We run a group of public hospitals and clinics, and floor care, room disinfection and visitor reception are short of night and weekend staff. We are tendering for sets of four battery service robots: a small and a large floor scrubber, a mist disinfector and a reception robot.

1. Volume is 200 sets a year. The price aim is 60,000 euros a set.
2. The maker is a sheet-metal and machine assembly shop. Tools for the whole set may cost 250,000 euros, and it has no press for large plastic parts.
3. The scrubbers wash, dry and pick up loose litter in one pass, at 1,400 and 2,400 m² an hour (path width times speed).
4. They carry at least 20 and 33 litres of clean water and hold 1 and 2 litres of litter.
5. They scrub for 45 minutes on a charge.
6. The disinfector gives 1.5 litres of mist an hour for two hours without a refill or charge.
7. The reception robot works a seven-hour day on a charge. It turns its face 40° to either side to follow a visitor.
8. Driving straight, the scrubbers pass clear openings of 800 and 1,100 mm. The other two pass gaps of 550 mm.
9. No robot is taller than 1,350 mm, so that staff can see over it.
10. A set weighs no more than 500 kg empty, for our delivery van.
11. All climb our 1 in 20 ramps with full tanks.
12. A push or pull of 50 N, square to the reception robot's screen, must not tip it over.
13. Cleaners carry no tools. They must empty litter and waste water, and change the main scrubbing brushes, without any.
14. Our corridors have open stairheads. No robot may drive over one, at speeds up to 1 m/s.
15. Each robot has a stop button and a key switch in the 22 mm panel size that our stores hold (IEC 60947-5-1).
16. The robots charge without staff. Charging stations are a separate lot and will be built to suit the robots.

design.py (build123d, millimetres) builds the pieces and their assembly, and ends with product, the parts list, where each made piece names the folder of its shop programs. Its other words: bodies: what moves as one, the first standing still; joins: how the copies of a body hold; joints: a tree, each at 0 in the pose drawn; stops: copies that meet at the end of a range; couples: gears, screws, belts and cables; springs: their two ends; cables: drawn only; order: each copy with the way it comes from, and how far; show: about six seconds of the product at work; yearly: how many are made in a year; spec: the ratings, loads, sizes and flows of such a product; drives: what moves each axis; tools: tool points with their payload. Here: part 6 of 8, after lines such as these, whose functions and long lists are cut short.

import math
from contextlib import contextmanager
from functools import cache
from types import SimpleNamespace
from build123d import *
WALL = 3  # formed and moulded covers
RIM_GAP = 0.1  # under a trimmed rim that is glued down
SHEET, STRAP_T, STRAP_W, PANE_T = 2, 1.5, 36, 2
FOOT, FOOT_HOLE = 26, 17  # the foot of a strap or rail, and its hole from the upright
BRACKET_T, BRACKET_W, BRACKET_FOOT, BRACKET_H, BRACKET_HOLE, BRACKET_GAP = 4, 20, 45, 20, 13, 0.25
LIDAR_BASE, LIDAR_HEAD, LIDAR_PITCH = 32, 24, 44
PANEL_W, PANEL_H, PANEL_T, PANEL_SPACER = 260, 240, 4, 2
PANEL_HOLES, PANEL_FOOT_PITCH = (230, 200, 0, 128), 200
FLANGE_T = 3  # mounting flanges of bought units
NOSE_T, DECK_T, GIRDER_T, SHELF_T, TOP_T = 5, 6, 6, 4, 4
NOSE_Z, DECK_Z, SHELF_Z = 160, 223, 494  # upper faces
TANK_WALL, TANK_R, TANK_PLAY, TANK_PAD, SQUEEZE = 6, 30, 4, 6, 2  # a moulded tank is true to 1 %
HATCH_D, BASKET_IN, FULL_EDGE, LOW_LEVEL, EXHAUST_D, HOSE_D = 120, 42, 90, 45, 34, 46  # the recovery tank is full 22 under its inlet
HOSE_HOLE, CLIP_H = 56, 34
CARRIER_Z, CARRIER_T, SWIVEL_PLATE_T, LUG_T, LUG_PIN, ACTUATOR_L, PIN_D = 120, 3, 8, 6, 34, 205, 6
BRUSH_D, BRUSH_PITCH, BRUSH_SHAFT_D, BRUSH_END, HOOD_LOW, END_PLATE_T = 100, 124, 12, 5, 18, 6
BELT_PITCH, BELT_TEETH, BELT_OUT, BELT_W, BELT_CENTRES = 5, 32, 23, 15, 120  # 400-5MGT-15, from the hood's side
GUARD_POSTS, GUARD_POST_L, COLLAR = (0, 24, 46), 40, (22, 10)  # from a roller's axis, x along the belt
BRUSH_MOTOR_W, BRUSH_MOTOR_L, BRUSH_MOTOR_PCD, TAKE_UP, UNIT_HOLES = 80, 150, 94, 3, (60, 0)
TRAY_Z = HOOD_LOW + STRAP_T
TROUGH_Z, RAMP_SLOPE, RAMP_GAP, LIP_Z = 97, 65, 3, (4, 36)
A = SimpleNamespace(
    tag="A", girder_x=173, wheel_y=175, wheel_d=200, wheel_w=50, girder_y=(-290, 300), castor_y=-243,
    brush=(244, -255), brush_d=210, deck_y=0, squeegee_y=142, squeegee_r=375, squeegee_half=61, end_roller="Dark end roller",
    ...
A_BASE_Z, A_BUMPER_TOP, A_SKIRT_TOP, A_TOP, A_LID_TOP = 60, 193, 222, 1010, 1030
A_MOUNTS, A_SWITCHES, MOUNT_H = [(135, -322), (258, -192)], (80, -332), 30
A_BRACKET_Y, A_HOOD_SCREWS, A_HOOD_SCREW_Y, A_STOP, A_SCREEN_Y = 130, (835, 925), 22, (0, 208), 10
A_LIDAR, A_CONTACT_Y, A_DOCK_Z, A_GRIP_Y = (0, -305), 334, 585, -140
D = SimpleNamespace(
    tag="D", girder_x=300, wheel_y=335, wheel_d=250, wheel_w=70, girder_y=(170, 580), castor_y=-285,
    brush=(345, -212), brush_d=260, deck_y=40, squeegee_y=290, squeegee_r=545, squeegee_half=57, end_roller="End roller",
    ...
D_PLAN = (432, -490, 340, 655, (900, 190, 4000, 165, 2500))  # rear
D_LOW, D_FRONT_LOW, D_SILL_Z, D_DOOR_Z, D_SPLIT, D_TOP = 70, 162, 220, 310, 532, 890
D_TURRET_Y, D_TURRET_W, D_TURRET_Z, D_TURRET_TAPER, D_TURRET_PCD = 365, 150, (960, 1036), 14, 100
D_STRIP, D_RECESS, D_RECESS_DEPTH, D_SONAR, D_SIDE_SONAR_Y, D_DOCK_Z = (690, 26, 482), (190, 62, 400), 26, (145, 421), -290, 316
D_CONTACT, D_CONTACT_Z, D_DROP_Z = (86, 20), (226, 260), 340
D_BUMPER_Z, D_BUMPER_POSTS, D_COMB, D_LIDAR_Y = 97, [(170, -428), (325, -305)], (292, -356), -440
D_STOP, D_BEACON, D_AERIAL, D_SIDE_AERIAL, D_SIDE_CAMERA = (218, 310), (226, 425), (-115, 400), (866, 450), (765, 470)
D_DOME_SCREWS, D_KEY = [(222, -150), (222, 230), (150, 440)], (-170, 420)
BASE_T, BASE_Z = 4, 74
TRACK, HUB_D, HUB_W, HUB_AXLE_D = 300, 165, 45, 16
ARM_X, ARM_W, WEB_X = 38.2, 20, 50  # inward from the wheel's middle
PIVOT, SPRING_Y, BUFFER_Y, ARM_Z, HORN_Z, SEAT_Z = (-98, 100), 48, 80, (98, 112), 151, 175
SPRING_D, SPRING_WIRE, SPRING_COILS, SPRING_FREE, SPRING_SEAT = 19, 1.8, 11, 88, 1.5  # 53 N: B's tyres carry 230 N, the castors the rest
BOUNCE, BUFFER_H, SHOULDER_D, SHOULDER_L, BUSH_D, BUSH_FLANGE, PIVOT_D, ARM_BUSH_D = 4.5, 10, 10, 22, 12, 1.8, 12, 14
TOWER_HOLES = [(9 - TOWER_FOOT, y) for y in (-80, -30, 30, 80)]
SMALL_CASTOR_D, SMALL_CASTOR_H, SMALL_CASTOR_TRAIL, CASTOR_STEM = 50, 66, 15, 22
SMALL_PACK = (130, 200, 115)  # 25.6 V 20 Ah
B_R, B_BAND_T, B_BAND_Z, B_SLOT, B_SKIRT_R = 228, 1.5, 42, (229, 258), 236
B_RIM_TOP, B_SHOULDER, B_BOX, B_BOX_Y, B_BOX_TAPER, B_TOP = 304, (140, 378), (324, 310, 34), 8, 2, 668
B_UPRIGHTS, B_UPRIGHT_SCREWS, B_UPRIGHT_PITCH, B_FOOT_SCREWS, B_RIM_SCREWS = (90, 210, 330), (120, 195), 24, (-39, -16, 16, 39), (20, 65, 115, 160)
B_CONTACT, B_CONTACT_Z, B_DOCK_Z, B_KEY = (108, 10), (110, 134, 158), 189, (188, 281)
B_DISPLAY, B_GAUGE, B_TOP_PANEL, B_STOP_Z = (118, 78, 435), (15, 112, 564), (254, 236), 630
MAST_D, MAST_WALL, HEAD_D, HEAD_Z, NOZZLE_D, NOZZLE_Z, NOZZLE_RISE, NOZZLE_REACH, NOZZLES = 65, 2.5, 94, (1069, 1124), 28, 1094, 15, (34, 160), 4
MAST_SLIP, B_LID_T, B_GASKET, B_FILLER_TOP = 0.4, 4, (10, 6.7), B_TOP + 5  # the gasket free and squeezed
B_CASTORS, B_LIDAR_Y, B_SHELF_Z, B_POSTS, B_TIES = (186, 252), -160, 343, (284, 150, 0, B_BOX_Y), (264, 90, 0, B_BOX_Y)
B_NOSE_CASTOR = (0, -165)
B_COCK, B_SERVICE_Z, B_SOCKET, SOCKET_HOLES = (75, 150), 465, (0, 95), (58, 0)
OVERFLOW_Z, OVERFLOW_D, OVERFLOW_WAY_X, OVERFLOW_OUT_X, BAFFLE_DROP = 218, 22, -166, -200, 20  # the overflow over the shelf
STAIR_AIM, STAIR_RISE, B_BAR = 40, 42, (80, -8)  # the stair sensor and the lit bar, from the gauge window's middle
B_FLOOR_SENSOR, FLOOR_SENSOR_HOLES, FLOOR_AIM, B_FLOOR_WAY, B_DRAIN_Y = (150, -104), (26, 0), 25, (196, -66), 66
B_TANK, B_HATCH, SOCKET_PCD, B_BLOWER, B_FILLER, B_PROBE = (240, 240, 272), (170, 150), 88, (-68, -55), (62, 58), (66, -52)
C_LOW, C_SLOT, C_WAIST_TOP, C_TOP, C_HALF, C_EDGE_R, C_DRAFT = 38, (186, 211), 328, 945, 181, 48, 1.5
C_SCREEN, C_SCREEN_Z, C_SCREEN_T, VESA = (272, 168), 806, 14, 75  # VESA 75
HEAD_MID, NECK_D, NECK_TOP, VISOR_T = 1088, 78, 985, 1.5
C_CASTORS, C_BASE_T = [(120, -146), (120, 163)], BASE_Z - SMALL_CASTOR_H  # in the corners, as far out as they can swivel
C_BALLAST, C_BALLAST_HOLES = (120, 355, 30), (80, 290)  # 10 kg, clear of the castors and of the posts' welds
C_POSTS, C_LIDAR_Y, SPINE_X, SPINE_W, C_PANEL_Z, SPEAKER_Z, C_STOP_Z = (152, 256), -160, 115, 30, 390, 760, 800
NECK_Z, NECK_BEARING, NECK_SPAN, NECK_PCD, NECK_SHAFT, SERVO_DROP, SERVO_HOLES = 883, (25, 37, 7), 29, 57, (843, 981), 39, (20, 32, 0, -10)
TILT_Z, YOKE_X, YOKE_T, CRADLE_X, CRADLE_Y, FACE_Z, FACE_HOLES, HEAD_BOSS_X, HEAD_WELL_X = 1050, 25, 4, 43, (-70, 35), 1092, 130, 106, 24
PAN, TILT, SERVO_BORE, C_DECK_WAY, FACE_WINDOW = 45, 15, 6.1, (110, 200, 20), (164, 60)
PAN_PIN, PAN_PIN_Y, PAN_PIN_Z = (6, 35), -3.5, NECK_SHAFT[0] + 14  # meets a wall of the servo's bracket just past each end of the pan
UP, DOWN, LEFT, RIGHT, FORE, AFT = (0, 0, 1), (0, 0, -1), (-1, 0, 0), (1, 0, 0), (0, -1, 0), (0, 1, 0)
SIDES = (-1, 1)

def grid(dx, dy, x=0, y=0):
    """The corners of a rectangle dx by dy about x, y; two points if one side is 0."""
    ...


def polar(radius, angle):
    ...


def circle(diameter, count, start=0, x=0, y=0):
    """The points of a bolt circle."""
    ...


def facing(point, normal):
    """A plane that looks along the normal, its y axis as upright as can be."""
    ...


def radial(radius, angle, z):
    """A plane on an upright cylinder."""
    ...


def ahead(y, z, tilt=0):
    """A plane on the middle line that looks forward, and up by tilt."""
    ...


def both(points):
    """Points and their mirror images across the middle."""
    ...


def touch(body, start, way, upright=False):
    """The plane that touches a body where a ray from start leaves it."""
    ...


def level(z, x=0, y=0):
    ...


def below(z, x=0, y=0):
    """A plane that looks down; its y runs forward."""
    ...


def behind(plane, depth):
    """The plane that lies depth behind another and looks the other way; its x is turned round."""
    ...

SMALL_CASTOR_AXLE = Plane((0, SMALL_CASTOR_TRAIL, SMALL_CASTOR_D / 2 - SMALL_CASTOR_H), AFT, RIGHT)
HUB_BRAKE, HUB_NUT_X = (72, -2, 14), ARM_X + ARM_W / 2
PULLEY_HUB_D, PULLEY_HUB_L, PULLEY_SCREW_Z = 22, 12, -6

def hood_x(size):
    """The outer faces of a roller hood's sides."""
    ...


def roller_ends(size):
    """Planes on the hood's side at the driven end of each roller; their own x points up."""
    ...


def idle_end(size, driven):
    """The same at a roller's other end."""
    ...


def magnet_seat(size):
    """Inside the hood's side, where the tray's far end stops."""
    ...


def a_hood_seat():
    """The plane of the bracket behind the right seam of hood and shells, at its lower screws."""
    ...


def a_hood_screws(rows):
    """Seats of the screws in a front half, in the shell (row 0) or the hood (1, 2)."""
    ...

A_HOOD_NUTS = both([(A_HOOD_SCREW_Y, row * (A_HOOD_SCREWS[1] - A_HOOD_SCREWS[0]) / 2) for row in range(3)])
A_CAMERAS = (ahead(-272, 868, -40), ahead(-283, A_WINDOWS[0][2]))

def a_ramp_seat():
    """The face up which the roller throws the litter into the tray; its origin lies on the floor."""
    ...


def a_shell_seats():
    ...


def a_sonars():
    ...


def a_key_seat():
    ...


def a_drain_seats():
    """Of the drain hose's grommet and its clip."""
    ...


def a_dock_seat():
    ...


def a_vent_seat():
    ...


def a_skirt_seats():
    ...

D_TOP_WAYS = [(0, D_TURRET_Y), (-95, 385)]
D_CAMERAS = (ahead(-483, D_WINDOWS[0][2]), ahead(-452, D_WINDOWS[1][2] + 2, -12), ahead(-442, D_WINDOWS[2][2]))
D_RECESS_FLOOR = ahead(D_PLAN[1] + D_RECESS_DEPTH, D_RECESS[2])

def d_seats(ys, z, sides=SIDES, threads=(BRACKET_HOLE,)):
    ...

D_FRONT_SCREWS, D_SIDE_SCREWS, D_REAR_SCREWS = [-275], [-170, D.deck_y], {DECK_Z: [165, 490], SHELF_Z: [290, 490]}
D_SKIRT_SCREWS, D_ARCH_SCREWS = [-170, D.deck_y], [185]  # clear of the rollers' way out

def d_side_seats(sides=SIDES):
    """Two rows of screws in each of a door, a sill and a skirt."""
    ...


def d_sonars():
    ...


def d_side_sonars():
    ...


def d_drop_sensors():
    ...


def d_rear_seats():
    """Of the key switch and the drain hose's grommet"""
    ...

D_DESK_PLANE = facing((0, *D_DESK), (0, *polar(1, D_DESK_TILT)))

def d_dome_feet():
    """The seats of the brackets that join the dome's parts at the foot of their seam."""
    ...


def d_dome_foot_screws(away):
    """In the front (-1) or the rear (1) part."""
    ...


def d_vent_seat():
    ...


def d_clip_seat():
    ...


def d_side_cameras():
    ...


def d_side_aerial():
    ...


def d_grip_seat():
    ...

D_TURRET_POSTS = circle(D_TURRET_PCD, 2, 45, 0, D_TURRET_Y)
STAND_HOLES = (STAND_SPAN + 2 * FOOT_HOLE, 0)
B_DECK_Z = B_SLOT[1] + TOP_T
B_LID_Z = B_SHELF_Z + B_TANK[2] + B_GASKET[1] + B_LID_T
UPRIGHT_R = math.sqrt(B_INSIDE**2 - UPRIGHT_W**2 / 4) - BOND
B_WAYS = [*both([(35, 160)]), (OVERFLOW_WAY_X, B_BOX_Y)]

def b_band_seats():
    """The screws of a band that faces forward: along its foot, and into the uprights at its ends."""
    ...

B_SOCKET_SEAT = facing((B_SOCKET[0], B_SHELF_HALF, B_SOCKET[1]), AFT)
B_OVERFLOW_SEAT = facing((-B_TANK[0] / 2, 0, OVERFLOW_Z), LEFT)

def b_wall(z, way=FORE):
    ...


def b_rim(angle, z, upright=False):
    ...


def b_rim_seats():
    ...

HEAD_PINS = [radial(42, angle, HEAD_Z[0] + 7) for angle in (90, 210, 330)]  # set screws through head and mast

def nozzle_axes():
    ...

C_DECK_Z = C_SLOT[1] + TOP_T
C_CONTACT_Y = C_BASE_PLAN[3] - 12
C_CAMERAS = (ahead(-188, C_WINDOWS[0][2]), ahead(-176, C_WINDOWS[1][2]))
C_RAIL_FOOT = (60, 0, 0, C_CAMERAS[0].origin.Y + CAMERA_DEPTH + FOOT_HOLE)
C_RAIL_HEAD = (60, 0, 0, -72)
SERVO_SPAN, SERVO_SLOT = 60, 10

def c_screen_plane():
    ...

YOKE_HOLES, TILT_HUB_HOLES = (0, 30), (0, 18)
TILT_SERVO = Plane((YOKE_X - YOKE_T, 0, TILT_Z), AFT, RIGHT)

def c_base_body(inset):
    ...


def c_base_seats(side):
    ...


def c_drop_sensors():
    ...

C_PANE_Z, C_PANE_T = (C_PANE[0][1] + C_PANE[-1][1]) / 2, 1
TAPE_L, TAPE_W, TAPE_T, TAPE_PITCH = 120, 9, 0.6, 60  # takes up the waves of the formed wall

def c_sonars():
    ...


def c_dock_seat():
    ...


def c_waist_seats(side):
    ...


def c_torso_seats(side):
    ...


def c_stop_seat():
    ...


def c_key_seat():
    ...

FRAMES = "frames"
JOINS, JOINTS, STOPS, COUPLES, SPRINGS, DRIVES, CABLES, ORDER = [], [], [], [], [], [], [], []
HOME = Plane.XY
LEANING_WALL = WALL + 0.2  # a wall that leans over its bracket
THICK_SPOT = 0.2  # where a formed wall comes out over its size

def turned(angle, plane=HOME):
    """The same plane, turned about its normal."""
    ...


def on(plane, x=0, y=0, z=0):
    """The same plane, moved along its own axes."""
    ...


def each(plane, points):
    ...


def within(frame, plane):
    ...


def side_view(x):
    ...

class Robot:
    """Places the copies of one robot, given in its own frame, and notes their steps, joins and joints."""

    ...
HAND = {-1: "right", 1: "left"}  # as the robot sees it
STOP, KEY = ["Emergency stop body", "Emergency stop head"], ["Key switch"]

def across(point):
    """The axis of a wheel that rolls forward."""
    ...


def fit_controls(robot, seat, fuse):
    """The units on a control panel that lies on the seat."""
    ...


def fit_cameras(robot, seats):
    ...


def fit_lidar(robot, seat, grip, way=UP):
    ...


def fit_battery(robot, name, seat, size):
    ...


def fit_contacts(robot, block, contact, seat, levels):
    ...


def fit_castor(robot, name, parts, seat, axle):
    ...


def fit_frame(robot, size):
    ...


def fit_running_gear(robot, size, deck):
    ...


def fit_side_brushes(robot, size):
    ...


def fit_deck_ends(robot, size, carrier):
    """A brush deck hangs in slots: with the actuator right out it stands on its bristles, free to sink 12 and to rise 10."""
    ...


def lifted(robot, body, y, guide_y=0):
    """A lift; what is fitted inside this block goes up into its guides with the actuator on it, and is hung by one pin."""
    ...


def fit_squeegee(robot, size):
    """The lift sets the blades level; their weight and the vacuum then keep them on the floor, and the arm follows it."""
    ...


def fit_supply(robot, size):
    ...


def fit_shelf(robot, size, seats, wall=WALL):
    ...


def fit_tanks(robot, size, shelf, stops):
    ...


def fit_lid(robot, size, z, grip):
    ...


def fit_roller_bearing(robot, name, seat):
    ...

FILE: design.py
def fit_roller(robot, size, name, driven):
    """One roller with its motor and belt, from the hood's side at its driven end."""
    tag, rotor, belt_seat = size.tag, f"{name} motor", turned(size.belt_lean, driven)
    axis, face, idler = driven.offset(-hood_x(size)), on(driven, *polar(BELT_CENTRES, size.belt_lean)), idle_end(size, driven)
    with robot.aside(rotor, travel=[axis.z_dir * -42] if size is D else 100):
        motor = robot.unit(["Roller motor", ("Roller motor shaft", rotor)], face)
        small = robot.put("Motor pulley", face.offset(BELT_OUT), body=rotor)
        robot.screws("Set", 4, 5, within(face, radial(BRUSH_SHAFT_D / 2 + 4, 0, BELT_OUT + PULLEY_SCREW_Z)), body=rotor)
    fit_roller_bearing(robot, name, driven.offset(END_PLATE_T))
    with robot.aside(f"{name} shaft", idler.z_dir, size.brush_l + 80, name):
        robot.put(f"{tag} roller shaft", axis)
        robot.put("Shaft collar", driven.offset(END_PLATE_T - COLLAR[1]))
        robot.screws("Set", 4, 5, within(driven, radial(BRUSH_SHAFT_D / 2 + 4, 0, END_PLATE_T - COLLAR[1] / 2)))
    belt = robot.put("Timing belt", belt_seat.offset(BELT_OUT))
    large = robot.put("Roller pulley", driven.offset(BELT_OUT), body=name)
    robot.put("Shaft washer", driven.offset(BELT_OUT + BELT_W + 1.2), body=name)
    robot.screws("Button", 5, 12, driven.offset(BELT_OUT + BELT_W + 2.4), body=name)
    robot.screws("Button", 5, 12, face.offset(END_PLATE_T), points=circle(BRUSH_MOTOR_PCD, 4, 45))  # tightened with the belt drawn taut
    robot.put("Guard standoff", *each(belt_seat.offset(END_PLATE_T), grid(*GUARD_POSTS)))
    outside = belt_seat.offset(END_PLATE_T + GUARD_POST_L + (STRAP_T if size is D else WALL))
    robot.put(f"{tag} belt guard", Plane(outside.origin, UP, -axis.z_dir) if size is D else driven.offset(END_PLATE_T), way=axis.z_dir)
    robot.screws("Cap", 5, 10, outside, points=grid(*GUARD_POSTS))
    robot.put(size.roller_brush, axis, way=idler.z_dir, travel=size.brush_l + 40, body=name)
    with robot.aside(f"{name} idler", idler.z_dir, 40):
        robot.put(f"{tag} idler plate", idler)
        fit_roller_bearing(robot, name, idler.offset(END_PLATE_T))  # its set screws stay loose
    robot.put("Star knob", *each(idler.offset(END_PLATE_T), size.knobs))
    robot.joint(name, axis if size is D else across(axis.origin))  # a pair throws the litter up between them, a single roller rearwards
    robot.joint(rotor, face if size is D else across(face.origin))
    COUPLES.append({"follows": robot.named(rotor), "drive": robot.named(name), "between": [small, large], "belt": belt})
    robot.drive(name, *motor, 5, 10, 3600)


def fit_roller_deck(robot, size):
    """Gives the magnet that holds the tray."""
    tag, floor = size.tag, level(0, 0, size.deck_y)
    ends, stop = [within(floor, end) for end in roller_ends(size)], within(floor, magnet_seat(size))
    with lifted(robot, "deck float", size.deck_y, size.guide_y):
        hood = robot.put(f"{tag} roller hood", floor)
        robot.put(f"{tag} bearing plate", *ends, weld=hood)
        robot.put("Nut M8", *[behind(seat, CARRIER_T) for end in ends for seat in each(idle_end(size, end), size.knobs)], weld=hood)
        robot.put(f"{tag} drip trough", on(floor, 0, size.feed[1], TROUGH_Z), way=DOWN, travel=110, weld=hood)
        robot.put(f"{tag} tray runner", on(floor, 0, size.tray_y, HOOD_LOW), way=DOWN, travel=110, weld=hood)
        if size is A:
            ramp = robot.put("A litter ramp", within(floor, a_ramp_seat()), way=DOWN, travel=[(0, -10, 0), (0, 0, -60)], weld=hood)
        fit_deck_ends(robot, size, hood)
        if size is A:
            robot.put("A ramp lip", within(floor, a_ramp_seat()).offset(-STRAP_T), way=DOWN, glue=ramp)
        magnet = robot.put("Pot magnet", stop, travel=15)
        robot.put("Lock nut M6", behind(stop, CARRIER_T), travel=12)
        for name, end in zip(size.rollers, ends):
            fit_roller(robot, size, name, end)
    return magnet


def fit_tray(robot, size, magnet):
    seat = turned(90 - 90 * size.tray_side, level(TRAY_Z, 0, size.deck_y + size.tray_y))
    robot.put(f"{size.tag} debris tray", seat, way=seat.x_dir, travel=size.brush_l + 100, body="deck float", magnet=magnet)


def fit_drain_clip(robot, seat):
    """The drain hose's capped end hangs in it, higher than the water in the tank."""
    clip = robot.put("Drain hose clip", seat.offset(0.1))
    robot.screws("Button", 5, 16, seat.offset(4.1))
    robot.put("Shaft washer", behind(seat, LEANING_WALL), travel=12)
    robot.put("Nut M5", behind(seat, LEANING_WALL + 1.2), travel=12)
    cuff, _ = robot.unit(["Drain cuff", "Drain cap"], Plane(seat.offset(CLIP_H + 0.1).origin, seat.x_dir, seat.y_dir))
    JOINS.append([cuff, clip, "clamp"])


# ---------------------------------------------------------------- A
def build_a():
    robot = Robot("A")
    back = turned(180)
    low, high = ([*seats, *[within(back, seat) for seat in seats]] for seats in a_shell_seats())
    deck, nose = fit_frame(robot, A)
    robot.brackets(deck, low, wall=LEANING_WALL)
    robot.brackets(deck, a_skirt_seats(), hanging=True)
    fit_running_gear(robot, A, deck)
    fit_lidar(robot, level(NOSE_Z, *A_LIDAR), NOSE_T, FORE)
    robot.put("Bumper switch", *each(level(NOSE_Z), both([A_SWITCHES])), way=FORE)
    robot.screws("Cap", 3, 16, level(NOSE_Z + 10), points=both(grid(20, 0, *A_SWITCHES)))
    robot.put("Bumper mount", *each(level(NOSE_Z), both(A_MOUNTS)), travel=15)
    robot.put("Lock nut M6", *[below(NOSE_Z - NOSE_T, *at) for at in both(A_MOUNTS)], travel=12)
    with robot.aside("bumper", FORE):
        bumper = robot.put("A bumper")
        robot.put("A light strip", way=FORE, travel=120, glue=bumper)
        robot.put("A bumper edge", way=DOWN, glue=bumper)
    robot.screws("Button", 6, 10, level(A_BUMPER_TOP), points=both(A_MOUNTS))
    fit_side_brushes(robot, A)
    robot.put("A rear skirt", way=AFT, travel=400)
    robot.cover_screws(a_skirt_seats())
    fit_squeegee(robot, A)
    magnet = fit_roller_deck(robot, A)
    fit_supply(robot, A)
    with robot.aside("shelf"):
        shelf, stops = fit_shelf(robot, A, high, LEANING_WALL)
    robot.screws("Cap", 6, 16, level(SHELF_Z), points=both(A.posts))
    fit_contacts(robot, "Wide contact block", "Wide contact", turned(180, level(SHELF_Z, 0, A_CONTACT_Y)), [SHELF_Z - DECK_Z + z for z in D_CONTACT_Z])
    fit_tanks(robot, A, shelf, stops)
    with robot.aside("top plate"):
        top = robot.put("A top plate", level(A.top_z))
        for side, seat in zip(SIDES, (back, HOME)):
            with robot.aside(f"{HAND[side]} hood bracket", DOWN, 60):
                bracket = robot.put("A hood bracket", seat, weld=top)
                robot.clinch(bracket, within(seat, a_hood_seat()), A_HOOD_NUTS)
        robot.put("A camera rail", way=DOWN, weld=top)
        fit_cameras(robot, A_CAMERAS)
        robot.operator(STOP, level(A.top_z, *A_STOP), TOP_T)
    robot.screws("Button", 6, 12, level(A.top_z), points=A.top_posts)
    with robot.aside("front shell", FORE):
        shell = robot.put("A front shell")
        robot.put("White sonar", *a_sonars(), glue=shell)
    robot.put("A hood", way=FORE, travel=400)
    with robot.aside("rear hood", AFT):
        hood = robot.put("A rear hood", back)
        robot.put("Exhaust vent", within(back, a_vent_seat()), glue=hood)
    with robot.aside("rear shell", AFT):
        shell = robot.put("A rear shell", back)
        robot.put("Dock sensor", within(back, a_dock_seat()), glue=shell)
        robot.operator(KEY, within(back, a_key_seat()), WALL + 0.2)
        way_out, clip = (within(back, seat) for seat in a_drain_seats())
        robot.put("Hose grommet", way_out, press=shell)
        fit_drain_clip(robot, clip)
    robot.cover_screws([*low, *high, *[within(half, seat) for half in (HOME, back) for seat in a_hood_screws(range(3))]])
    lid = fit_lid(robot, A, A.top_z, level(A_LID_TOP - WALL, 0, A_GRIP_Y))
    robot.put("A touch screen", level(A_LID_TOP, 0, A_SCREEN_Y), body="lid", glue=lid)
    fit_tray(robot, A, magnet)
    return robot

# ---------------------------------------------------------------- D
def build_d():
    robot = Robot("D")
    seats = {z: d_seats(D_FRONT_SCREWS + ys, z) for z, ys in D_REAR_SCREWS.items()}
    deck, nose = fit_frame(robot, D)
    robot.brackets(deck, seats[DECK_Z])
    robot.brackets(deck, d_seats(D_SIDE_SCREWS, DECK_Z), name="Tall bracket")
    for ys, name in ((D_SKIRT_SCREWS, "Tall bracket"), (D_ARCH_SCREWS, "Cover bracket")):
        robot.brackets(deck, d_seats(ys, DECK_Z - DECK_T, threads=[-BRACKET_HOLE]), hanging=True, name=name)
    posts = robot.put("Stub post", *each(level(D_BUMPER_Z), both(D_BUMPER_POSTS)), way=DOWN, weld=nose)
    bumper = robot.put("D bumper plate", level(D_BUMPER_Z), way=DOWN)
    JOINS.extend([bumper, copy, "weld"] for copy in posts)
    robot.put("D brush comb", *each(level(D_BUMPER_Z - SHELF_T), both([D_COMB])), way=DOWN, weld=bumper)
    robot.put("Deck grommet", level(NOSE_Z, 0, D_LIDAR_Y + 55), travel=15, press=nose)
    fit_running_gear(robot, D, deck)
    fit_lidar(robot, level(D_BUMPER_Z, 0, D_LIDAR_Y), SHELF_T, FORE)
    robot.put("D gap curtain", level(D_BUMPER_Z), way=AFT, travel=12, glue=bumper)
    robot.put("D safety edge", way=FORE, travel=300, glue=bumper)
    fit_squeegee(robot, D)
    magnet = fit_roller_deck(robot, D)
    fit_side_brushes(robot, D)
    fit_supply(robot, D)
    fit_contacts(robot, "Wide contact block", "Wide contact", level(DECK_Z, 0, D_PLAN[1]), D_CONTACT_Z)
    panel = robot.put("D rear panel", travel=500)
    key, way_out = d_rear_seats()
    robot.operator(KEY, key, WALL + 0.05, [key.z_dir * -40, (0, 0, 300)])  # its ring goes in from above, before the shelf
    robot.put("Hose grommet", way_out, press=panel)
    with robot.aside("shelf"):
        shelf, stops = fit_shelf(robot, D, seats[SHELF_Z] + d_seats(D_SIDE_SCREWS, SHELF_Z))
        robot.brackets(shelf, d_dome_feet(), wall=LEANING_WALL + 0.2, name="Dome bracket")
        robot.put("D camera rail", weld=shelf)
        fit_cameras(robot, D_CAMERAS)
    robot.screws("Cap", 6, 16, level(SHELF_Z), points=both(D.posts))
    fit_tanks(robot, D, shelf, stops)
    with robot.aside("top plate"):
        top = robot.put("D top plate", level(D.top_z))
        robot.put("D turret post", *each(level(D.top_z), D_TURRET_POSTS), weld=top)
        robot.put("Wide grommet", *each(level(D.top_z), D_TOP_WAYS), press=top)
    robot.screws("Button", 6, 12, level(D.top_z), points=D.top_posts)
    with robot.aside("front panel", FORE):
        panel = robot.put("D front panel")
        for seat in d_sonars():
            robot.put("Sonar", seat, way=-seat.z_dir, glue=panel)
        robot.put("Side sonar", *[seat.offset(THICK_SPOT / 2) for seat in d_side_sonars()], glue=panel)
        robot.put("Drop sensor", *[seat.offset(THICK_SPOT / 2) for seat in d_drop_sensors()], glue=panel)
        robot.put("Dock sensor", ahead(D_PLAN[1], D_DOCK_Z), glue=panel)
        robot.put("D recess pane", D_RECESS_FLOOR, glue=panel)
        robot.put("D light strip", way=FORE, travel=160, glue=panel)
    for hand, way in (("right", RIGHT), ("left", LEFT)):  # covers are named as seen from the front
        for panel in d_side_seats():
            robot.put(f"D {hand} {panel}", way=way, travel=120)
    sides = d_side_seats()
    robot.put("Thumb screw", *[seat.offset(0.1) for seat in sides.pop("skirt")], travel=10)  # the skirts come off by hand, to change the rollers
    robot.put("Flanged screw", *[seat.offset(0.1) for group in (*seats.values(), *sides.values()) for seat in group], travel=10)
    with robot.aside("rear dome", travel=560):
        dome = robot.put("D rear dome")
        robot.put("D touch screen", D_DESK_PLANE, glue=dome)
        robot.put("Exhaust vent", d_vent_seat(), glue=dome)
        fit_drain_clip(robot, d_clip_seat())
        robot.put("Beacon", level(D_TOP, *D_BEACON), glue=dome)
        robot.put("Aerial", *d_side_aerial(), glue=dome)
        for side, seat in zip(SIDES, d_side_cameras()):
            camera, _ = robot.unit(["Side camera", ("Side camera window", on(seat, -side * 26.5))], seat)
            JOINS.append([camera, dome, "glue"])
    with robot.aside("dome", travel=560):
        dome = robot.put("D dome")
        robot.put("D sensor panel", way=FORE, glue=dome)
    robot.screws("Button", 4, 8, level(D_TOP), points=both(D_DOME_SCREWS))
    robot.cover_screws(d_dome_foot_screws(-1) + d_dome_foot_screws(1))
    robot.operator(STOP, level(D_TOP, *D_STOP), WALL + TOP_T, [(0, 0, -28), (-120, -210, 0), (0, 0, 300)])
    with robot.aside("console", travel=160):
        console = robot.put("D console")
        robot.put("Aerial", level(D_TURRET_Z[0], *D_AERIAL), glue=console)
        robot.put("D turret", glue=console)
    robot.unit(["Top lidar", "Top lidar cap"], turned(45, level(D_TURRET_Z[1], 0, D_TURRET_Y)))
    robot.screws("Button", 6, 16, level(D_TURRET_Z[1] + FLANGE_T), points=D_TURRET_POSTS)
    fit_lid(robot, D, D_TOP, d_grip_seat())
    fit_tray(robot, D, magnet)
    return robot


# ---------------------------------------------------------------- B and C
def fit_hub_drive(robot, side, coil):
    arm_body, wheel = f"{HAND[side]} swing arm", f"{HAND[side]} wheel"
    x, outward = side * (TRACK / 2 - ARM_X), (side, 0, 0)
    axle, pivot = Plane((side * TRACK / 2, 0, HUB_D / 2), UP, outward), facing((x, *PIVOT), outward)
    foot, head = level(ARM_Z[1], x, SPRING_Y), below(SEAT_Z, x, SPRING_Y)
    web = turned(90 - 90 * side, level(0, side * (TRACK / 2 - WEB_X)))
    rebound = robot.put("Rubber buffer", level(BASE_Z, x, BUFFER_Y))
    with robot.aside(f"{wheel} drive", travel=280):
        tower = robot.put("Spring tower", web)
        robot.put("Spring guide", head, press=tower)
        bump = robot.put("Rubber buffer", below(SEAT_Z, x, BUFFER_Y))
        with robot.aside(arm_body, DOWN, 120, arm_body):
            arm = robot.put("Swing arm", side_view(x))
            robot.put("Arm bush", behind(pivot, ARM_W / 2), press=arm)
            robot.put("Spring guide", foot, press=arm)
            stator, rotor, *_ = robot.unit(["Hub motor stator", ("Hub motor wheel", wheel), ("Hub motor tyre", wheel), "Hub motor brake"], axle)
            robot.put("Axle nut", behind(axle, HUB_NUT_X), travel=15)
            robot.screws("Set", 8, 20, level(HUB_D / 2 + HUB_AXLE_D / 2 - 1 + 20, x))
            spring = robot.put(coil, foot.offset(SPRING_SEAT), body=FRAMES)
        robot.put("Pivot screw", pivot.offset(SHOULDER_L - ARM_W / 2 - BUSH_FLANGE))
        robot.put("Lock nut M10", behind(pivot, ARM_W / 2 + BUSH_FLANGE + BASE_T), travel=15)
    robot.screws("Cap", 4, 8, web.offset(BASE_Z + BASE_T), points=TOWER_HOLES)
    robot.joint(arm_body, across(pivot.origin), range=[-BOUNCE, BOUNCE])  # below 0 the wheel follows a dip in the floor
    robot.stop(arm_body, -BOUNCE, arm, rebound)
    robot.stop(arm_body, BOUNCE, arm, bump)
    SPRINGS.append({"copy": spring, "from": [FRAMES, robot.point(head.offset(SPRING_SEAT).origin)], "to": [robot.named(arm_body), robot.point(foot.offset(SPRING_SEAT).origin)]})
    robot.joint(wheel, across(axle.origin), carrier=arm_body)
    robot.drive(wheel, stator, rotor, 5, 12, 696)


def fit_small_base(robot, castors, coil):
    for side in SIDES:
        fit_hub_drive(robot, side, coil)
    for k, seat in enumerate(each(level(SMALL_CASTOR_H), castors), 1):
        if robot.tag == "B":
            robot.put("Castor washer", seat, way=DOWN)
        fit_castor(robot, f"castor {k}", ("Small castor head", "Small castor fork", "Small castor wheel"), seat, SMALL_CASTOR_AXLE)
        robot.put("Lock nut M10", seat.offset(BASE_Z - SMALL_CASTOR_H), travel=15)
    fit_battery(robot, "Small battery", level(BASE_Z), SMALL_PACK)


def fit_mist_tank(robot, middle):
    lid_seat = middle.offset(B_LID_Z)
    with robot.aside("shelf", travel=100):
        shelf = robot.put("B shelf", middle.offset(B_SHELF_Z))
        robot.put("B tie post", *each(level(B_SHELF_Z), grid(*B_TIES)), weld=shelf)
        robot.put("B drip gutter", middle.offset(B_SHELF_Z), way=DOWN, weld=shelf)
        socket_seat = within(middle.offset(B_SHELF_Z), B_SOCKET_SEAT)
        robot.unit(["Housing socket", "Housing plug"], socket_seat)  # the plug ends the housing's loom, and is pushed home through the service hatch
        robot.screws("Button", 3, 6, socket_seat.offset(FLANGE_T), points=grid(*SOCKET_HOLES))
    robot.screws("Cap", 6, 12, level(B_SHELF_Z), points=grid(*B_POSTS))
    with robot.aside("tank", travel=300):
        vessel = robot.put("B tank", middle.offset(B_SHELF_Z))
        robot.put("Drain elbow", below(B_SHELF_Z, 0, B_BOX_Y + B_DRAIN_Y), weld=vessel)
        robot.put("Overflow elbow", within(middle.offset(B_SHELF_Z), B_OVERFLOW_SEAT), weld=vessel)
    atomiser, _ = robot.unit(["Atomiser", "Atomiser float"], middle.offset(B_SHELF_Z + TANK_WALL), travel=280)
    JOINS.append([atomiser, vessel, "rests"])  # in the empty tank; filled, it floats
    robot.put("B tank gasket", middle.offset(B_SHELF_Z + B_TANK[2]))
    with robot.aside("tank lid", travel=240):
        lid = robot.put("B tank lid", lid_seat)
        robot.put("B splash baffle", behind(lid_seat, B_LID_T), weld=lid)
        socket = robot.put("B mast socket", lid_seat, glue=lid)  # it and its screws are bedded in sealant
        robot.screws("Button", 4, 10, lid_seat.offset(6), points=circle(SOCKET_PCD, 4, 45))
        robot.put("Mist blower", on(lid_seat, *B_BLOWER))
        robot.screws("Button", 3, 6, lid_seat.offset(FLANGE_T), points=grid(50, 0, *B_BLOWER))
        robot.put("Level probe", on(lid_seat, *B_PROBE), travel=230)
        robot.put("Panel nut", behind(on(lid_seat, *B_PROBE), B_LID_T), travel=230)
        robot.put("Grommet", on(lid_seat, -B_FILLER[0], B_FILLER[1]), press=lid)
        neck = robot.put("B filler neck", on(lid_seat, *B_FILLER), glue=lid)
        robot.put("B mast", middle, glue=socket)
    robot.screws("Cap", 6, 12, level(B_LID_Z), points=grid(*B_TIES))
    return neck


def build_b():
    robot = Robot("B")
    thirds, middle = [turned(angle) for angle in (0, 120, 240)], level(0, 0, B_BOX_Y)
    foot, ends = ([within(third, seat) for third in thirds for seat in seats] for seats in b_band_seats())
    base = robot.put("B base plate", level(BASE_Z))
    robot.put("B upright", *[radial(UPRIGHT_R, angle, 0) for angle in B_UPRIGHTS], way=UP, weld=base)
    robot.brackets(base, foot, hanging=True, wall=B_BAND_T)
    fit_small_base(robot, [B_NOSE_CASTOR, *grid(*B_CASTORS)], "Wheel spring")
    robot.operator(["Overflow valve"], below(BASE_Z - BASE_T, OVERFLOW_OUT_X, B_BOX_Y), BASE_T, 34)
    under = [below(BASE_Z - BASE_T, *at) for at in both([B_FLOOR_SENSOR])]
    robot.put("Grommet", *each(level(BASE_Z), both([B_FLOOR_WAY])), press=base)
    robot.put("Floor sensor", *under)
    robot.screws("Cap", 3, 8, *[seat.offset(FLANGE_T) for seat in under], points=grid(*FLOOR_SENSOR_HOLES))
    fit_contacts(robot, "Contact block", "Contact", level(BASE_Z, 0, -B_R), B_CONTACT_Z)
    with robot.aside("lidar", travel=200):
        robot.put("B lidar stand", level(BASE_Z, 0, B_LIDAR_Y))
        robot.put("B slot floor", level(B_SLOT[0] - LIDAR_BASE))
        fit_lidar(robot, level(B_SLOT[0] - LIDAR_BASE + PANE_T, 0, B_LIDAR_Y), SHEET + PANE_T)
    robot.screws("Cap", 4, 6, level(BASE_Z + SHEET), points=grid(*STAND_HOLES, 0, B_LIDAR_Y))
    bands = [robot.put(name, third, way=-third.y_dir, travel=140) for name, third in zip(("B front band", "B drain band", "B side band"), thirds)]
    robot.cover_screws(foot, 6)
    robot.cover_screws(ends)
    robot.operator(["Small drain cock"], radial(B_R, *B_COCK), B_BAND_T + 0.55)
    robot.put("Dock sensor", ahead(-B_R, B_DOCK_Z), glue=bands[0])
    robot.put("B skirt", way=DOWN, glue=bands[0])  # stretched round the other two, so that they come off
    with robot.aside("deck", travel=100):
        deck = robot.put("B deck", level(B_DECK_Z))
        robot.put("B shelf post", *each(level(B_DECK_Z), grid(*B_POSTS)), weld=deck)
        robot.brackets(deck, b_rim_seats())
        robot.put("Wide grommet", *each(level(B_DECK_Z), B_WAYS), press=deck)
    robot.screws("Cap", 4, 8, level(B_DECK_Z), points=[polar(UPRIGHT_R - FOOT_HOLE - 1, angle) for angle in B_UPRIGHTS])
    panel = level(B_DECK_Z + PANEL_T, 0, -PANEL_H / 2)
    robot.put("Control panel", panel, travel=100)
    robot.screws("Cap", 4, 8, panel, points=grid(*PANEL_HOLES))
    fit_controls(robot, panel, "Small main fuse")
    neck = fit_mist_tank(robot, middle)
    with robot.aside("housing", travel=840):
        housing = robot.put("B housing")
        pane = robot.put("B top panel", middle.offset(B_TOP), glue=housing)
        robot.put("B mast collar", middle.offset(B_TOP + PANE_T), glue=pane)
        robot.put("Pipe seal", on(middle, *B_FILLER, B_TOP + PANE_T), press=housing)
        window = robot.put("B gauge window", b_wall(B_GAUGE[2]), glue=housing)
        robot.put("B level gauge", b_wall(B_GAUGE[2]), way=AFT, glue=window)
        robot.put("Stair sensor", on(b_wall(B_GAUGE[2]), 0, STAIR_RISE), way=AFT, glue=window)
        display, button = robot.unit(["B display", "B display button"], b_wall(B_DISPLAY[2]))
        JOINS.extend([[display, housing, "glue"], [button, display, "press"]])  # the button is sold in its panel, and is drawn fixed
        robot.operator(STOP, b_wall(B_STOP_Z, AFT), WALL)
        robot.operator([*KEY, "Key"], b_rim(*B_KEY), WALL + 0.45)
    robot.cover_screws(b_rim_seats())
    seal, hatch = robot.unit(["Service seal", "Service cover"], b_wall(B_SERVICE_Z, AFT))
    JOINS.extend([[seal, housing, "press"], [hatch, seal, "press"]])
    robot.put("Filler cap", on(middle, *B_FILLER, B_FILLER_TOP), press=neck)
    head = robot.put("B nozzle head", middle)
    robot.screws("Set", 4, 12, *[within(middle, seat) for seat in HEAD_PINS])
    robot.put("B nozzle", *[within(middle, axis.offset(NOZZLE_REACH[0] + RIM_GAP)) for axis in nozzle_axes()], glue=head)
    return robot


def fit_neck(robot, plate):
    """The pan bearing and its servo, on the neck plate."""
    name, width, face = "head pan", NECK_BEARING[2], level(NECK_Z - TOP_T - SERVO_DROP - SHEET)
    with robot.aside("neck", travel=80, body=name):
        shaft = robot.put("Neck shaft")
        housing = robot.put("Neck housing", level(NECK_Z), way=DOWN, travel=90, body=FRAMES)
        upper = robot.bearing("Neck bearing", level(NECK_Z + NECK_SPAN - width), DOWN, shaft)
        robot.put("Neck spacer", level(NECK_Z + width), way=DOWN, travel=80)
        lower = robot.bearing("Neck bearing", level(NECK_Z), DOWN, shaft)
        robot.put("Neck circlip", level(NECK_Z - 1.25), way=DOWN, snap=shaft)
    JOINS.extend([bearing, housing, "press"] for bearing in (upper, lower))
    robot.screws("Cap", 4, 10, level(NECK_Z + 5), points=circle(NECK_PCD, 3, 90))
    robot.put("Pan stop pin", ahead(PAN_PIN_Y, PAN_PIN_Z), travel=20, body=name, press=shaft)  # the shaft's end lies in a vee, to spare the bearings
    with robot.aside("pan servo", DOWN, 60):
        robot.put("Pan servo bracket", below(NECK_Z - TOP_T))
        servo = [robot.place("Servo case", face), robot.place("Servo shaft", turned(-90, face), name)]
        robot.step(servo, DOWN, 30)
        robot.screws("Button", 3, 6, face.offset(SHEET), points=grid(*SERVO_HOLES))
    robot.screws("Cap", 4, 6, below(NECK_Z - TOP_T - SHEET), points=grid(SERVO_SPAN + 2 * FOOT_HOLE, 0))
    robot.screws("Set", 4, 10, ahead(-12, NECK_SHAFT[0] + 6), body=name)
    robot.put("C neck cover", level(NECK_Z), travel=110, glue=plate)
    robot.joint(name, level(NECK_Z), range=[-PAN, PAN])
    robot.drive(name, *servo, 1.5, 3, 60)


def fit_head(robot):
    name, cheek = "head tilt", across((CRADLE_X, 0, TILT_Z))
    front, rear = CRADLE_Y
    robot.body = robot.named("head pan")
    robot.put("Neck yoke")
    robot.screws("Cap", 4, 8, level(NECK_SHAFT[1] + YOKE_T), points=grid(*YOKE_HOLES))
    servo = robot.unit(["Servo case", ("Servo shaft", name)], TILT_SERVO, UP)
    robot.screws("Button", 3, 8, TILT_SERVO.offset(YOKE_T), points=grid(*SERVO_HOLES))
    robot.joint(name, across((0, 0, TILT_Z)), range=[-TILT, TILT])
    robot.drive(name, *servo, 1.5, 3, 60)
    robot.body = robot.named(name)
    robot.put("Tilt hub", cheek)
    robot.screws("Set", 4, 10, facing((CRADLE_X - 9, 12, TILT_Z), AFT))
    with robot.aside("cradle", travel=60):
        cradle = robot.put("Head cradle")
        robot.clinch(cradle, facing((0, rear + SHEET, HEAD_MID), AFT), grid(2 * HEAD_WELL_X, 0))
    robot.screws("Button", 3, 8, cheek.offset(SHEET), points=grid(*TILT_HUB_HOLES))
    robot.put("Tilt bush", behind(cheek, 2 * CRADLE_X + SHEET), press=cradle)
    robot.put("Thin nut M8", across((YOKE_T - YOKE_X, 0, TILT_Z)), way=UP, body="head pan")
    robot.put("Shoulder screw", behind(cheek, CRADLE_X + YOKE_X + SHOULDER_L), body="head pan")
    robot.put("Face display", ahead(front, FACE_Z))
    robot.screws("Button", 3, 6, behind(ahead(front, FACE_Z), SHEET), points=grid(FACE_HOLES, 0))
    bosses = each(facing((0, front, HEAD_MID), AFT), grid(2 * HEAD_BOSS_X, 0))
    with robot.aside("face", FORE, 120):  # screwed from behind, so that it comes off with its visor on
        shell = robot.put("C face shell", ahead(0, HEAD_MID))
        robot.put("Threaded insert", *bosses, press=shell)
        robot.put("C visor", ahead(0, HEAD_MID), glue=shell)
    robot.screws("Button", 4, 8, *[seat.offset(SHEET) for seat in bosses])
    robot.put("C head back shell", facing((0, 0, HEAD_MID), AFT))
    robot.screws("Button", 4, 8, facing((0, rear + SHEET + WALL, HEAD_MID), AFT), points=grid(2 * HEAD_WELL_X, 0))
    robot.body = FRAMES


def build_c():
    robot = Robot("C")
    base = robot.put("C base plate", level(BASE_Z))
    robot.put("C post", *each(level(BASE_Z), grid(*C_POSTS)), weld=base)
    robot.brackets(base, c_base_seats(-1) + c_base_seats(1), hanging=True, wall=LEANING_WALL)
    robot.put("C ballast", level(BASE_Z - C_BASE_T), way=DOWN)
    robot.screws("Button", 8, 16, level(BASE_Z), points=grid(*C_BALLAST_HOLES))
    fit_small_base(robot, both(C_CASTORS), "Soft wheel spring")
    fit_contacts(robot, "Contact block", "Contact", turned(180, level(BASE_Z, 0, C_CONTACT_Y)), B_CONTACT_Z)
    with robot.aside("lidar", travel=200):
        robot.put("C lidar stand", level(BASE_Z, 0, C_LIDAR_Y))
        fit_lidar(robot, level(C_SLOT[0] - LIDAR_BASE, 0, C_LIDAR_Y), SHEET)
    robot.screws("Cap", 4, 6, level(BASE_Z + SHEET), points=grid(*STAND_HOLES, 0, C_LIDAR_Y))
    with robot.aside("deck", travel=100):
        deck = robot.put("C deck", level(C_DECK_Z))
        robot.brackets(deck, c_waist_seats(-1) + c_waist_seats(1), wall=LEANING_WALL)
        robot.put("C edge trim", level(C_DECK_Z), press=deck)
        robot.put("C spine", *each(level(C_DECK_Z), grid(2 * SPINE_X, 0)))
        robot.screws("Button", 8, 16, below(C_SLOT[1]), points=grid(2 * SPINE_X, 0))
    robot.screws("Cap", 6, 12, level(C_DECK_Z), points=grid(*C_POSTS))
    panel = facing((0, SPINE_W / 2 + PANEL_SPACER + PANEL_T, C_PANEL_Z), AFT)
    robot.put("Panel spacer", *each(panel.offset(-PANEL_SPACER - PANEL_T), grid(*PANEL_HOLES)))
    robot.put("Control panel", panel)
    robot.screws("Cap", 4, 12, panel, points=grid(*PANEL_HOLES))
    fit_controls(robot, panel, "Small main fuse")
    speakers = [radial(SPINE_X + SPINE_W / 2, angle, SPEAKER_Z) for angle in (180, 0)]
    robot.put("Speaker", *speakers)
    robot.screws("Cap", 4, 10, *[seat.offset(FLANGE_T) for seat in speakers], points=grid(0, 92))
    with robot.aside("neck plate", travel=120):
        plate = robot.put("C neck plate", level(NECK_Z))
        robot.brackets(plate, c_torso_seats(-1) + c_torso_seats(1), hanging=True)
        fit_neck(robot, plate)
    robot.screws("Button", 8, 16, level(NECK_Z), points=grid(2 * SPINE_X, 0))
    with robot.aside("front rail", FORE, 200):
        robot.put("C front rail")
        fit_cameras(robot, C_CAMERAS)
        robot.unit(["C screen", "C screen panel"], c_screen_plane())
        robot.screws("Cap", 4, 8, behind(c_screen_plane(), C_SCREEN_T + SHEET), points=grid(VESA, VESA))
    robot.screws("Cap", 4, 6, *each(level(C_DECK_Z + SHEET), grid(*C_RAIL_FOOT)), *[below(NECK_Z - TOP_T - SHEET, *p) for p in grid(*C_RAIL_HEAD)])
    with robot.aside("front base", FORE, 260):
        shell = robot.put("C front base")
        robot.put("Drop sensor", *[seat.offset(THICK_SPOT) for seat in c_drop_sensors()], glue=shell)
        pane = touch(c_base_body(0), (0, 0, C_PANE_Z), FORE)
        tape, _ = robot.put("Window tape", *each(pane, grid(0, TAPE_PITCH)), glue=shell)
        robot.put("C low window", pane, glue=tape)
        robot.put("C front skirt", way=DOWN, glue=shell)
    with robot.aside("rear base", AFT, 260):
        shell = robot.put("C rear base")
        robot.put("C rear skirt", way=DOWN, glue=shell)
    robot.cover_screws([seat.offset(THICK_SPOT + 0.1) for seat in c_base_seats(-1)] + c_base_seats(1))
    with robot.aside("front", FORE, 260):
        waist = robot.put("C front waist")
        for seat in c_sonars():
            robot.put("Sonar", seat, way=-seat.z_dir, travel=30, glue=waist)
        robot.put("C chest shell", glue=waist)
    with robot.aside("back", AFT, 260):
        waist = robot.put("C rear waist")
        robot.put("Dock sensor", c_dock_seat().offset(THICK_SPOT), glue=waist)
        robot.put("C back shell", glue=waist)
        robot.operator(STOP, c_stop_seat(), WALL)
        robot.operator(KEY, c_key_seat(), WALL)
    robot.cover_screws([seat.offset(THICK_SPOT + 0.05) for side in SIDES for seat in c_waist_seats(side)] + c_torso_seats(-1) + c_torso_seats(1))
    fit_head(robot)
    return robot


# ================================================================ harness and hoses
PLUS, LEAD, MOTOR, SIGNAL, STOPPING, WATER, HOSE = (f"{colour} rubber" for colour in ("red", "black", "#e87a20", "grey", "yellow", "#58a8e0", "#2a2c2e"))

# Diameter, sheath, the corners of the run; for a run that starts on a moving body, that body and how many points it carries.
RUNS = {
    "A": [
        (HOSE_D, HOSE, [(0, 517, 95), (0, 517, 210), (150, 560, 400), (150, 470, 600), (100, 440, 799), (100, 244, 799)], "squeegee float", 2),  # suction hose, beside the way of the dock to its contacts
        (HOSE_D, HOSE, [(134, 152, 472), (134, 152, 312), (211, 470, 326), (211, 470, 530), (191, 333, 690), (184, 321, 766)]),  # drain hose: unclipped and lowered, it reaches a bucket or a floor drain
        (38, HOSE, [(-92, 192, 888), (-83, 239, 878), (-87, 264, 883)]),  # exhaust duct
        (4, LEAD, [(-170, -24, 1014), (-170, -24, 869), (-12, -24, 869)], "lid", 1),  # lid's check cord, knotted at both ends
        (4, LEAD, [(170, -24, 1014), (170, -24, 869), (12, -24, 869)], "lid", 1),  # lid's check cord, knotted at both ends
        (10, WATER, [(100, -72, 472), (100, -72, 415), (100, 35, 415), (-226, 35, 415), (-226, -28, 415), (-226, -28, 281)]),  # clean tank to pump
        (10, WATER, [(-204, -28, 281), (-204, -28, 319), (-204, -90, 319), (215, -90, 319), (215, 21, 319), (215, 21, 289)]),  # pump to valve
        (10, WATER, [(195, -120, 142), (195, -120, 380), (222, 39, 380), (222, 39, 289)], "deck float", 1),  # valve to brushes
        (10, WATER, [(-195, -120, 142), (-195, -120, 395), (-195, 39, 395), (208, 39, 395), (208, 39, 289)], "deck float", 1),  # valve to brushes
        (10, PLUS, [(138, -218, 415), (138, -218, 445), (-170, -218, 445), (-170, -218, 333), (-170, 258, 333), (-129, 258, 333)]),  # battery plus to main fuse
        (10, LEAD, [(138, -248, 415), (138, -248, 465), (138, -95, 465), (138, -95, 335), (-72, -95, 335), (-72, 160, 335), (-62, 195, 335), (-62, 214, 335)]),  # battery minus to bus bar
        (10, PLUS, [(-129, 258, 373), (-159, 258, 373), (-159, 195, 373), (-159, 195, 480), (-159, 298, 480), (-159, 298, 419), (-104, 298, 419)]),  # main fuse to contactor
        (10, PLUS, [(-74, 298, 428), (-74, 298, 460), (-140, 298, 460), (-140, 184, 460), (-140, 184, 365), (-39, 184, 365), (-39, 184, 428), (-39, 214, 428)]),  # contactor to branch fuse block
        (7, PLUS, [(-81, 214, 428), (-81, 193, 428), (-140, 193, 428), (-140, 260, 428), (-140, 260, 385), (-96, 260, 385), (-96, 309, 385), (-96, 309, 324), (-96, 288, 324)]),  # 60 A branch to wheel driver
        (7, LEAD, [(-103, 283, 264), (-140, 283, 264), (-140, 240, 264), (-140, 240, 335), (-140, 193, 335), (-95, 193, 335), (-95, 214, 335)]),  # wheel driver's return to bus bar
        (5, LEAD, [(0, 307, 503), (0, 290, 503), (165, 290, 503), (165, 290, 535), (165, 260, 535), (165, 260, 480), (165, -126, 480), (165, -126, 445), (135, -126, 445), (135, -126, 407)]),  # docking contact to the BMS, minus
        (5, PLUS, [(0, 307, 537), (0, 290, 537), (175, 290, 537), (175, 245, 537), (175, 245, 425), (175, -126, 425), (141, -126, 425), (141, -126, 407)]),  # docking contact to the BMS, plus
        (8, PLUS, [(-60, 214, 428), (-60, 176, 428), (93, 176, 428), (93, 176, 371), (93, 200, 371)]),  # 80 A branch to brush driver
        (8, LEAD, [(83, 200, 371), (83, 176, 371), (83, 176, 420), (-29, 176, 420), (-29, 176, 335), (-29, 214, 335)]),  # brush driver's return to bus bar
        (4, SIGNAL, [(141, -143, 407), (141, -143, 425), (63, -143, 425), (63, -95, 425), (63, -95, 375), (63, 200, 375)]),  # CAN, pack to brush driver
        (4, SIGNAL, [(53, 200, 375), (53, 160, 375), (-160, 160, 375), (-160, 160, 301), (-160, 283, 301), (-103, 283, 301)]),  # CAN and safe torque off, brush driver to wheel driver
        (8, MOTOR, [(-127, 139, 240), (-127, 115, 240), (-175, 115, 240), (-175, 255, 240), (-175, 255, 315), (-127, 255, 315), (-127, 311, 315), (-127, 311, 264), (-56, 311, 264), (-56, 287, 264)]),  # wheel motor phases
        (5, SIGNAL, [(-127, 175, 312), (-127, 175, 330), (-90, 175, 330), (-90, 175, 470), (-90, 310, 470), (-90, 310, 289), (-56, 310, 289), (-56, 288, 289)]),  # wheel brake and encoder
        (8, MOTOR, [(127, 139, 240), (127, 115, 240), (175, 115, 240), (175, 255, 240), (127, 255, 240), (127, 311, 240), (127, 311, 324), (-56, 311, 324), (-56, 287, 324)]),  # wheel motor phases
        (5, SIGNAL, [(127, 175, 312), (127, 175, 327), (170, 175, 327), (170, 175, 360), (170, 255, 360), (105, 255, 360), (105, 303, 360), (105, 303, 299), (-56, 303, 299), (-56, 288, 299)]),  # wheel brake and encoder
        (7, MOTOR, [(-110, 30, 141), (-110, 30, 375), (28, 30, 375), (28, 30, 331), (28, 200, 331)], "deck float", 1),  # roller motor
        (5, MOTOR, [(-244, -255, 281), (-244, -255, 300), (-244, 20, 300), (63, 20, 300), (63, 20, 331), (63, 200, 331)]),  # side brush motor
        (5, MOTOR, [(244, -255, 281), (244, -255, 300), (244, -85, 300), (244, -85, 331), (70, -85, 331), (70, 160, 331), (53, 180, 331), (53, 200, 331)]),  # side brush motor
        (7, MOTOR, [(-92, 154, 945), (-92, 195, 945), (-170, 195, 945), (-170, 195, 900), (-170, 245, 900), (-170, 245, 371), (-170, 165, 371), (28, 165, 371), (28, 200, 371)]),  # vacuum motor
        (4, MOTOR, [(0, -38, 333), (0, -38, 345), (175, -38, 345), (175, 285, 345), (85, 285, 345), (85, 285, 265), (85, 263, 265)]),  # lift actuator
        (4, MOTOR, [(0, 104, 333), (0, 104, 345), (170, 104, 345), (170, 104, 265), (170, 290, 265), (65, 290, 265), (65, 263, 265)]),  # lift actuator
        (4, LEAD, [(-215, 65, 245), (-215, 80, 245), (-215, 80, 270), (-215, 280, 270), (-215, 280, 235), (13, 280, 235), (13, 280, 265), (13, 263, 265)]),  # pump
        (4, LEAD, [(202, 30, 263), (180, 30, 263), (180, 30, 230), (180, 275, 230), (-1, 275, 230), (-1, 275, 265), (-1, 263, 265)]),  # valve
        (4, SIGNAL, [(204, 152, 764), (216, 152, 764), (216, 240, 764), (180, 240, 764), (180, 240, 367), (180, 145, 367), (53, 145, 367), (53, 200, 367)]),  # recovery tank's level switch
        (4, SIGNAL, [(204, -72, 539), (220, -72, 539), (220, 245, 539), (170, 245, 539), (170, 245, 367), (170, 150, 367), (63, 150, 367), (63, 200, 367)]),  # clean tank's level switch
        (4, PLUS, [(-120, 268, 294), (-120, 290, 294), (-120, 290, 363), (-120, 268, 363)]),  # main fuse to key fuse
        (4, PLUS, [(-84, 292, 697), (-84, 280, 697), (-84, 280, 655), (-180, 280, 655), (-180, 280, 280), (-120, 280, 280), (-120, 268, 280)]),  # key fuse to key switch
        (4, PLUS, [(-92, 291, 697), (-92, 279, 697), (180, 279, 697), (180, 279, 470), (98, 279, 470), (98, 279, 309), (98, 263, 309)]),  # key switch to board
        (4, PLUS, [(-88, 291, 703), (-88, 275, 703), (-170, 275, 703), (-170, 275, 289), (-170, 300, 289), (-96, 300, 289), (-96, 288, 289)]),  # key switch to brake release
        (4, LEAD, [(-78, 214, 335), (-78, 202, 335), (-78, 202, 385), (135, 202, 385), (135, 275, 385), (98, 275, 385), (98, 275, 314), (98, 263, 314)]),  # bus bar to board
        (4, PLUS, [(-115, 268, 369), (-115, 280, 369), (-145, 280, 369), (-145, 280, 411), (-120, 280, 411), (-120, 268, 411)]),  # main fuse to tool fuse
        (4, PLUS, [(-120, 268, 427), (-120, 280, 427), (-120, 280, 400), (-120, 305, 400), (-120, 305, 435), (-96, 305, 435), (-96, 292, 435)]),  # tool fuse to contactor's second pole
        (5, PLUS, [(-84, 292, 437), (-84, 310, 437), (-40, 310, 437), (-40, 310, 350), (-40, 278, 350), (-40, 278, 299), (98, 278, 299), (98, 263, 299)]),  # contactor's second pole to board
        (4, LEAD, [(-84, 292, 405), (-84, 310, 405), (-55, 310, 405), (-55, 310, 265), (27, 310, 265), (27, 263, 265)]),  # contactor coil
        (4, SIGNAL, [(-96, 288, 299), (-96, 305, 299), (-70, 305, 299), (-70, 305, 335), (-25, 305, 335), (-25, 305, 310), (-25, 263, 310)]),  # CAN and safe torque off
        (4, LEAD, [(80, 272, 445), (80, 272, 457), (120, 272, 457), (120, 300, 457), (92, 300, 457), (92, 300, 338), (92, 263, 338)]),  # computer supply and CAN
        (5, STOPPING, [(0, 208, 981), (0, 208, 966), (0, 250, 966), (0, 250, 900), (170, 250, 900), (170, 250, 465), (51, 250, 465), (51, 295, 465), (51, 295, 265), (51, 263, 265)]),  # stop button, both channels
        (4, LEAD, [(-10, -275, 174), (-10, -260, 174), (-10, -260, 205), (-10, -85, 205), (-85, -85, 205), (-85, -85, 230), (-170, -85, 230), (-170, 295, 230), (69, 295, 230), (69, 295, 338), (69, 263, 338)]),  # lidar supply
        (4, SIGNAL, [(10, -275, 174), (10, -170, 174), (10, -170, 210), (10, -80, 210), (-85, -80, 210), (-85, -80, 470), (-85, 285, 470), (80, 285, 470), (80, 258, 470), (80, 258, 445)]),  # lidar Ethernet
        (4, SIGNAL, [(-45, -263, 876), (-57, -263, 876), (-57, -263, 470), (-57, 250, 470), (-57, 250, 435), (-57, 300, 435), (-57, 300, 460), (59, 300, 460), (59, 272, 460), (59, 272, 445)]),  # depth camera USB
        (4, SIGNAL, [(-45, -271, 922), (-57, -271, 922), (-57, -271, 470), (85, -271, 470), (85, 258, 470), (59, 258, 470), (59, 258, 445)]),  # depth camera USB

        (4, SIGNAL, [(-255, -202, 502), (-230, -202, 502), (-230, -240, 502), (-255, -240, 502), (-255, -215, 502), (-255, -215, 471), (-135, -215, 471), (-135, -316, 471), (-135, -316, 483)]),  # sonar to sonar
        (4, SIGNAL, [(-111, -318, 483), (-111, -318, 465), (111, -318, 465), (111, -318, 483)]),  # sonar to sonar
        (4, SIGNAL, [(135, -316, 483), (135, -316, 450), (175, -316, 450), (175, -316, 478), (175, -202, 478), (257, -202, 478)]),  # sonar to sonar
        (4, SIGNAL, [(-257, -202, 478), (-240, -202, 478), (-240, -150, 478), (-210, -150, 478), (-210, 300, 478), (-210, 300, 338), (22, 300, 338), (22, 263, 338)]),  # sonars
        (4, SIGNAL, [(0, 317, 584), (0, 305, 584), (-175, 305, 584), (-175, 250, 584), (-175, 250, 338), (-175, 285, 338), (-12, 285, 338), (-12, 263, 338)]),  # dock sensor
        (4, SIGNAL, [(-80, -324, 166), (-80, -300, 166), (-185, -300, 166), (-185, -175, 166), (-185, -175, 338), (-185, 295, 338), (5, 295, 338), (5, 263, 338)]),  # bumper switch
        (4, SIGNAL, [(80, -324, 166), (80, -300, 166), (185, -300, 166), (185, -185, 166), (185, -185, 230), (185, 285, 230), (0, 285, 230), (0, 285, 338), (0, 263, 338)]),  # bumper switch
        (4, LEAD, [(180, -346, 171), (180, -180, 171), (180, -180, 290), (180, 275, 290), (-15, 275, 290), (-15, 275, 265), (-15, 263, 265)]),  # light strip
        (4, SIGNAL, [(15, 61, 1020), (15, 122, 1020), (15, 122, 900), (15, 160, 900), (15, 160, 990), (15, 195, 990), (15, 195, 945), (15, 255, 945), (15, 255, 880), (170, 255, 880), (170, 255, 465), (170, 300, 465), (38, 300, 465), (38, 272, 465), (38, 272, 445)], "lid", 2),  # touch screen, with a loop for the lid
        (4, LEAD, [(21, 61, 1020), (21, 122, 1020), (21, 122, 900), (21, 160, 900), (21, 160, 990), (21, 195, 990), (21, 195, 945), (21, 275, 945), (21, 275, 700), (170, 275, 700), (170, 275, 480), (135, 275, 480), (135, 275, 305), (51, 275, 305), (51, 275, 338), (51, 263, 338)], "lid", 2),  # touch screen's 12 V, tied to that loop
    ],
    "B": [
        (10, WATER, [(0, 104, 333), (0, 150, 333), (35, 160, 285), (43, 162, 150), (52, 193, 150)]),  # drain hose
        (24, WATER, [(-134, 8, 521), (-134, 8, 350), (-200, 8, 165), (-200, 8, 104)]),  # overflow hose, to the valve under the base plate
        (7, PLUS, [(43, 61, 193), (43, 61, 230), (43, 145, 230), (43, 145, 275), (120, 145, 275), (120, 145, 330), (120, -10, 330), (120, -10, 288)]),  # battery plus to main fuse
        (5, LEAD, [(40, 70, 193), (40, 70, 220), (-25, 70, 220), (-25, 145, 220), (-25, 145, 335), (-25, -20, 335), (96, -20, 335), (96, -84, 335), (96, -84, 308)]),  # battery minus and CAN to wheel driver
        (4.5, PLUS, [(120, 30, 288), (120, 30, 318), (120, 76, 318), (104, 76, 318)]),  # main fuse to contactor
        (4.5, PLUS, [(74, 67, 318), (74, 45, 318), (45, 45, 318), (45, 45, 290), (96, 45, 290), (96, 45, 322), (96, -14, 322), (96, -14, 308)]),  # contactor to wheel driver
        (5, LEAD, [(0, -201, 110), (0, -186, 110), (80, -186, 110), (80, 79, 110), (80, 79, 225), (40, 79, 225), (40, 79, 193)]),  # docking contact to the BMS, minus
        (5, PLUS, [(0, -201, 158), (0, -110, 158), (90, -110, 158), (90, 120, 158), (90, 120, 220), (46, 120, 220), (46, 79, 220), (46, 79, 193)]),  # docking contact to the BMS, plus
        (6, MOTOR, [(-93, 0, 83), (-74, 0, 83), (-74, 0, 200), (-35, 0, 200), (-35, 160, 200), (-35, 160, 330), (-74, 160, 330), (-74, -79, 330), (56, -79, 330), (56, -79, 308)], "right swing arm", 1),  # hub motor: phases, encoder and brake
        (6, MOTOR, [(93, 0, 83), (74, 0, 83), (74, 0, 205), (20, 0, 205), (20, 165, 205), (20, 165, 326), (56, 165, 326), (56, -19, 326), (56, -19, 308)], "left swing arm", 1),  # hub motor: phases, encoder and brake
        (4, PLUS, [(120, -49, 288), (120, -49, 300), (145, -49, 300), (145, 20, 300), (120, 20, 300), (120, 20, 288)]),  # main fuse to key fuse
        (4, PLUS, [(-18, 138, 472), (-18, 138, 485), (-85, 138, 485), (-85, 138, 305), (-165, 138, 305), (-165, -24, 305), (-165, -24, 280), (-198, -24, 280)]),  # housing plug to key switch's supply
        (4, PLUS, [(-18, 138, 426), (-18, 138, 413), (-70, 138, 413), (-70, 138, 330), (-45, 138, 330), (-45, -63, 330), (120, -63, 330), (120, -63, 288)]),  # housing socket to key fuse
        (4, PLUS, [(-12, 138, 472), (-12, 138, 491), (-90, 138, 491), (-90, 138, 315), (-155, 138, 315), (-155, 90, 315), (-185, 90, 315), (-185, -32, 315), (-185, -32, 280), (-197, -32, 280)]),  # housing plug to key switch, on
        (4, PLUS, [(-12, 138, 426), (-12, 138, 407), (-65, 138, 407), (-65, 138, 335), (-65, -34, 335), (-98, -34, 335), (-98, -34, 283)]),  # housing socket to board, keyed supply
        (4, PLUS, [(-6, 138, 472), (-6, 138, 497), (-110, 138, 497), (-110, 138, 420), (-150, 138, 420), (-150, 20, 420), (-150, 20, 335), (-180, 20, 335), (-180, -28, 335), (-180, -28, 286), (-197, -28, 286)]),  # housing plug to key switch, push
        (4, PLUS, [(-6, 138, 426), (-6, 138, 401), (-60, 138, 401), (-60, 138, 335), (-60, -54, 335), (96, -54, 335), (96, -54, 308)]),  # housing socket to brake release
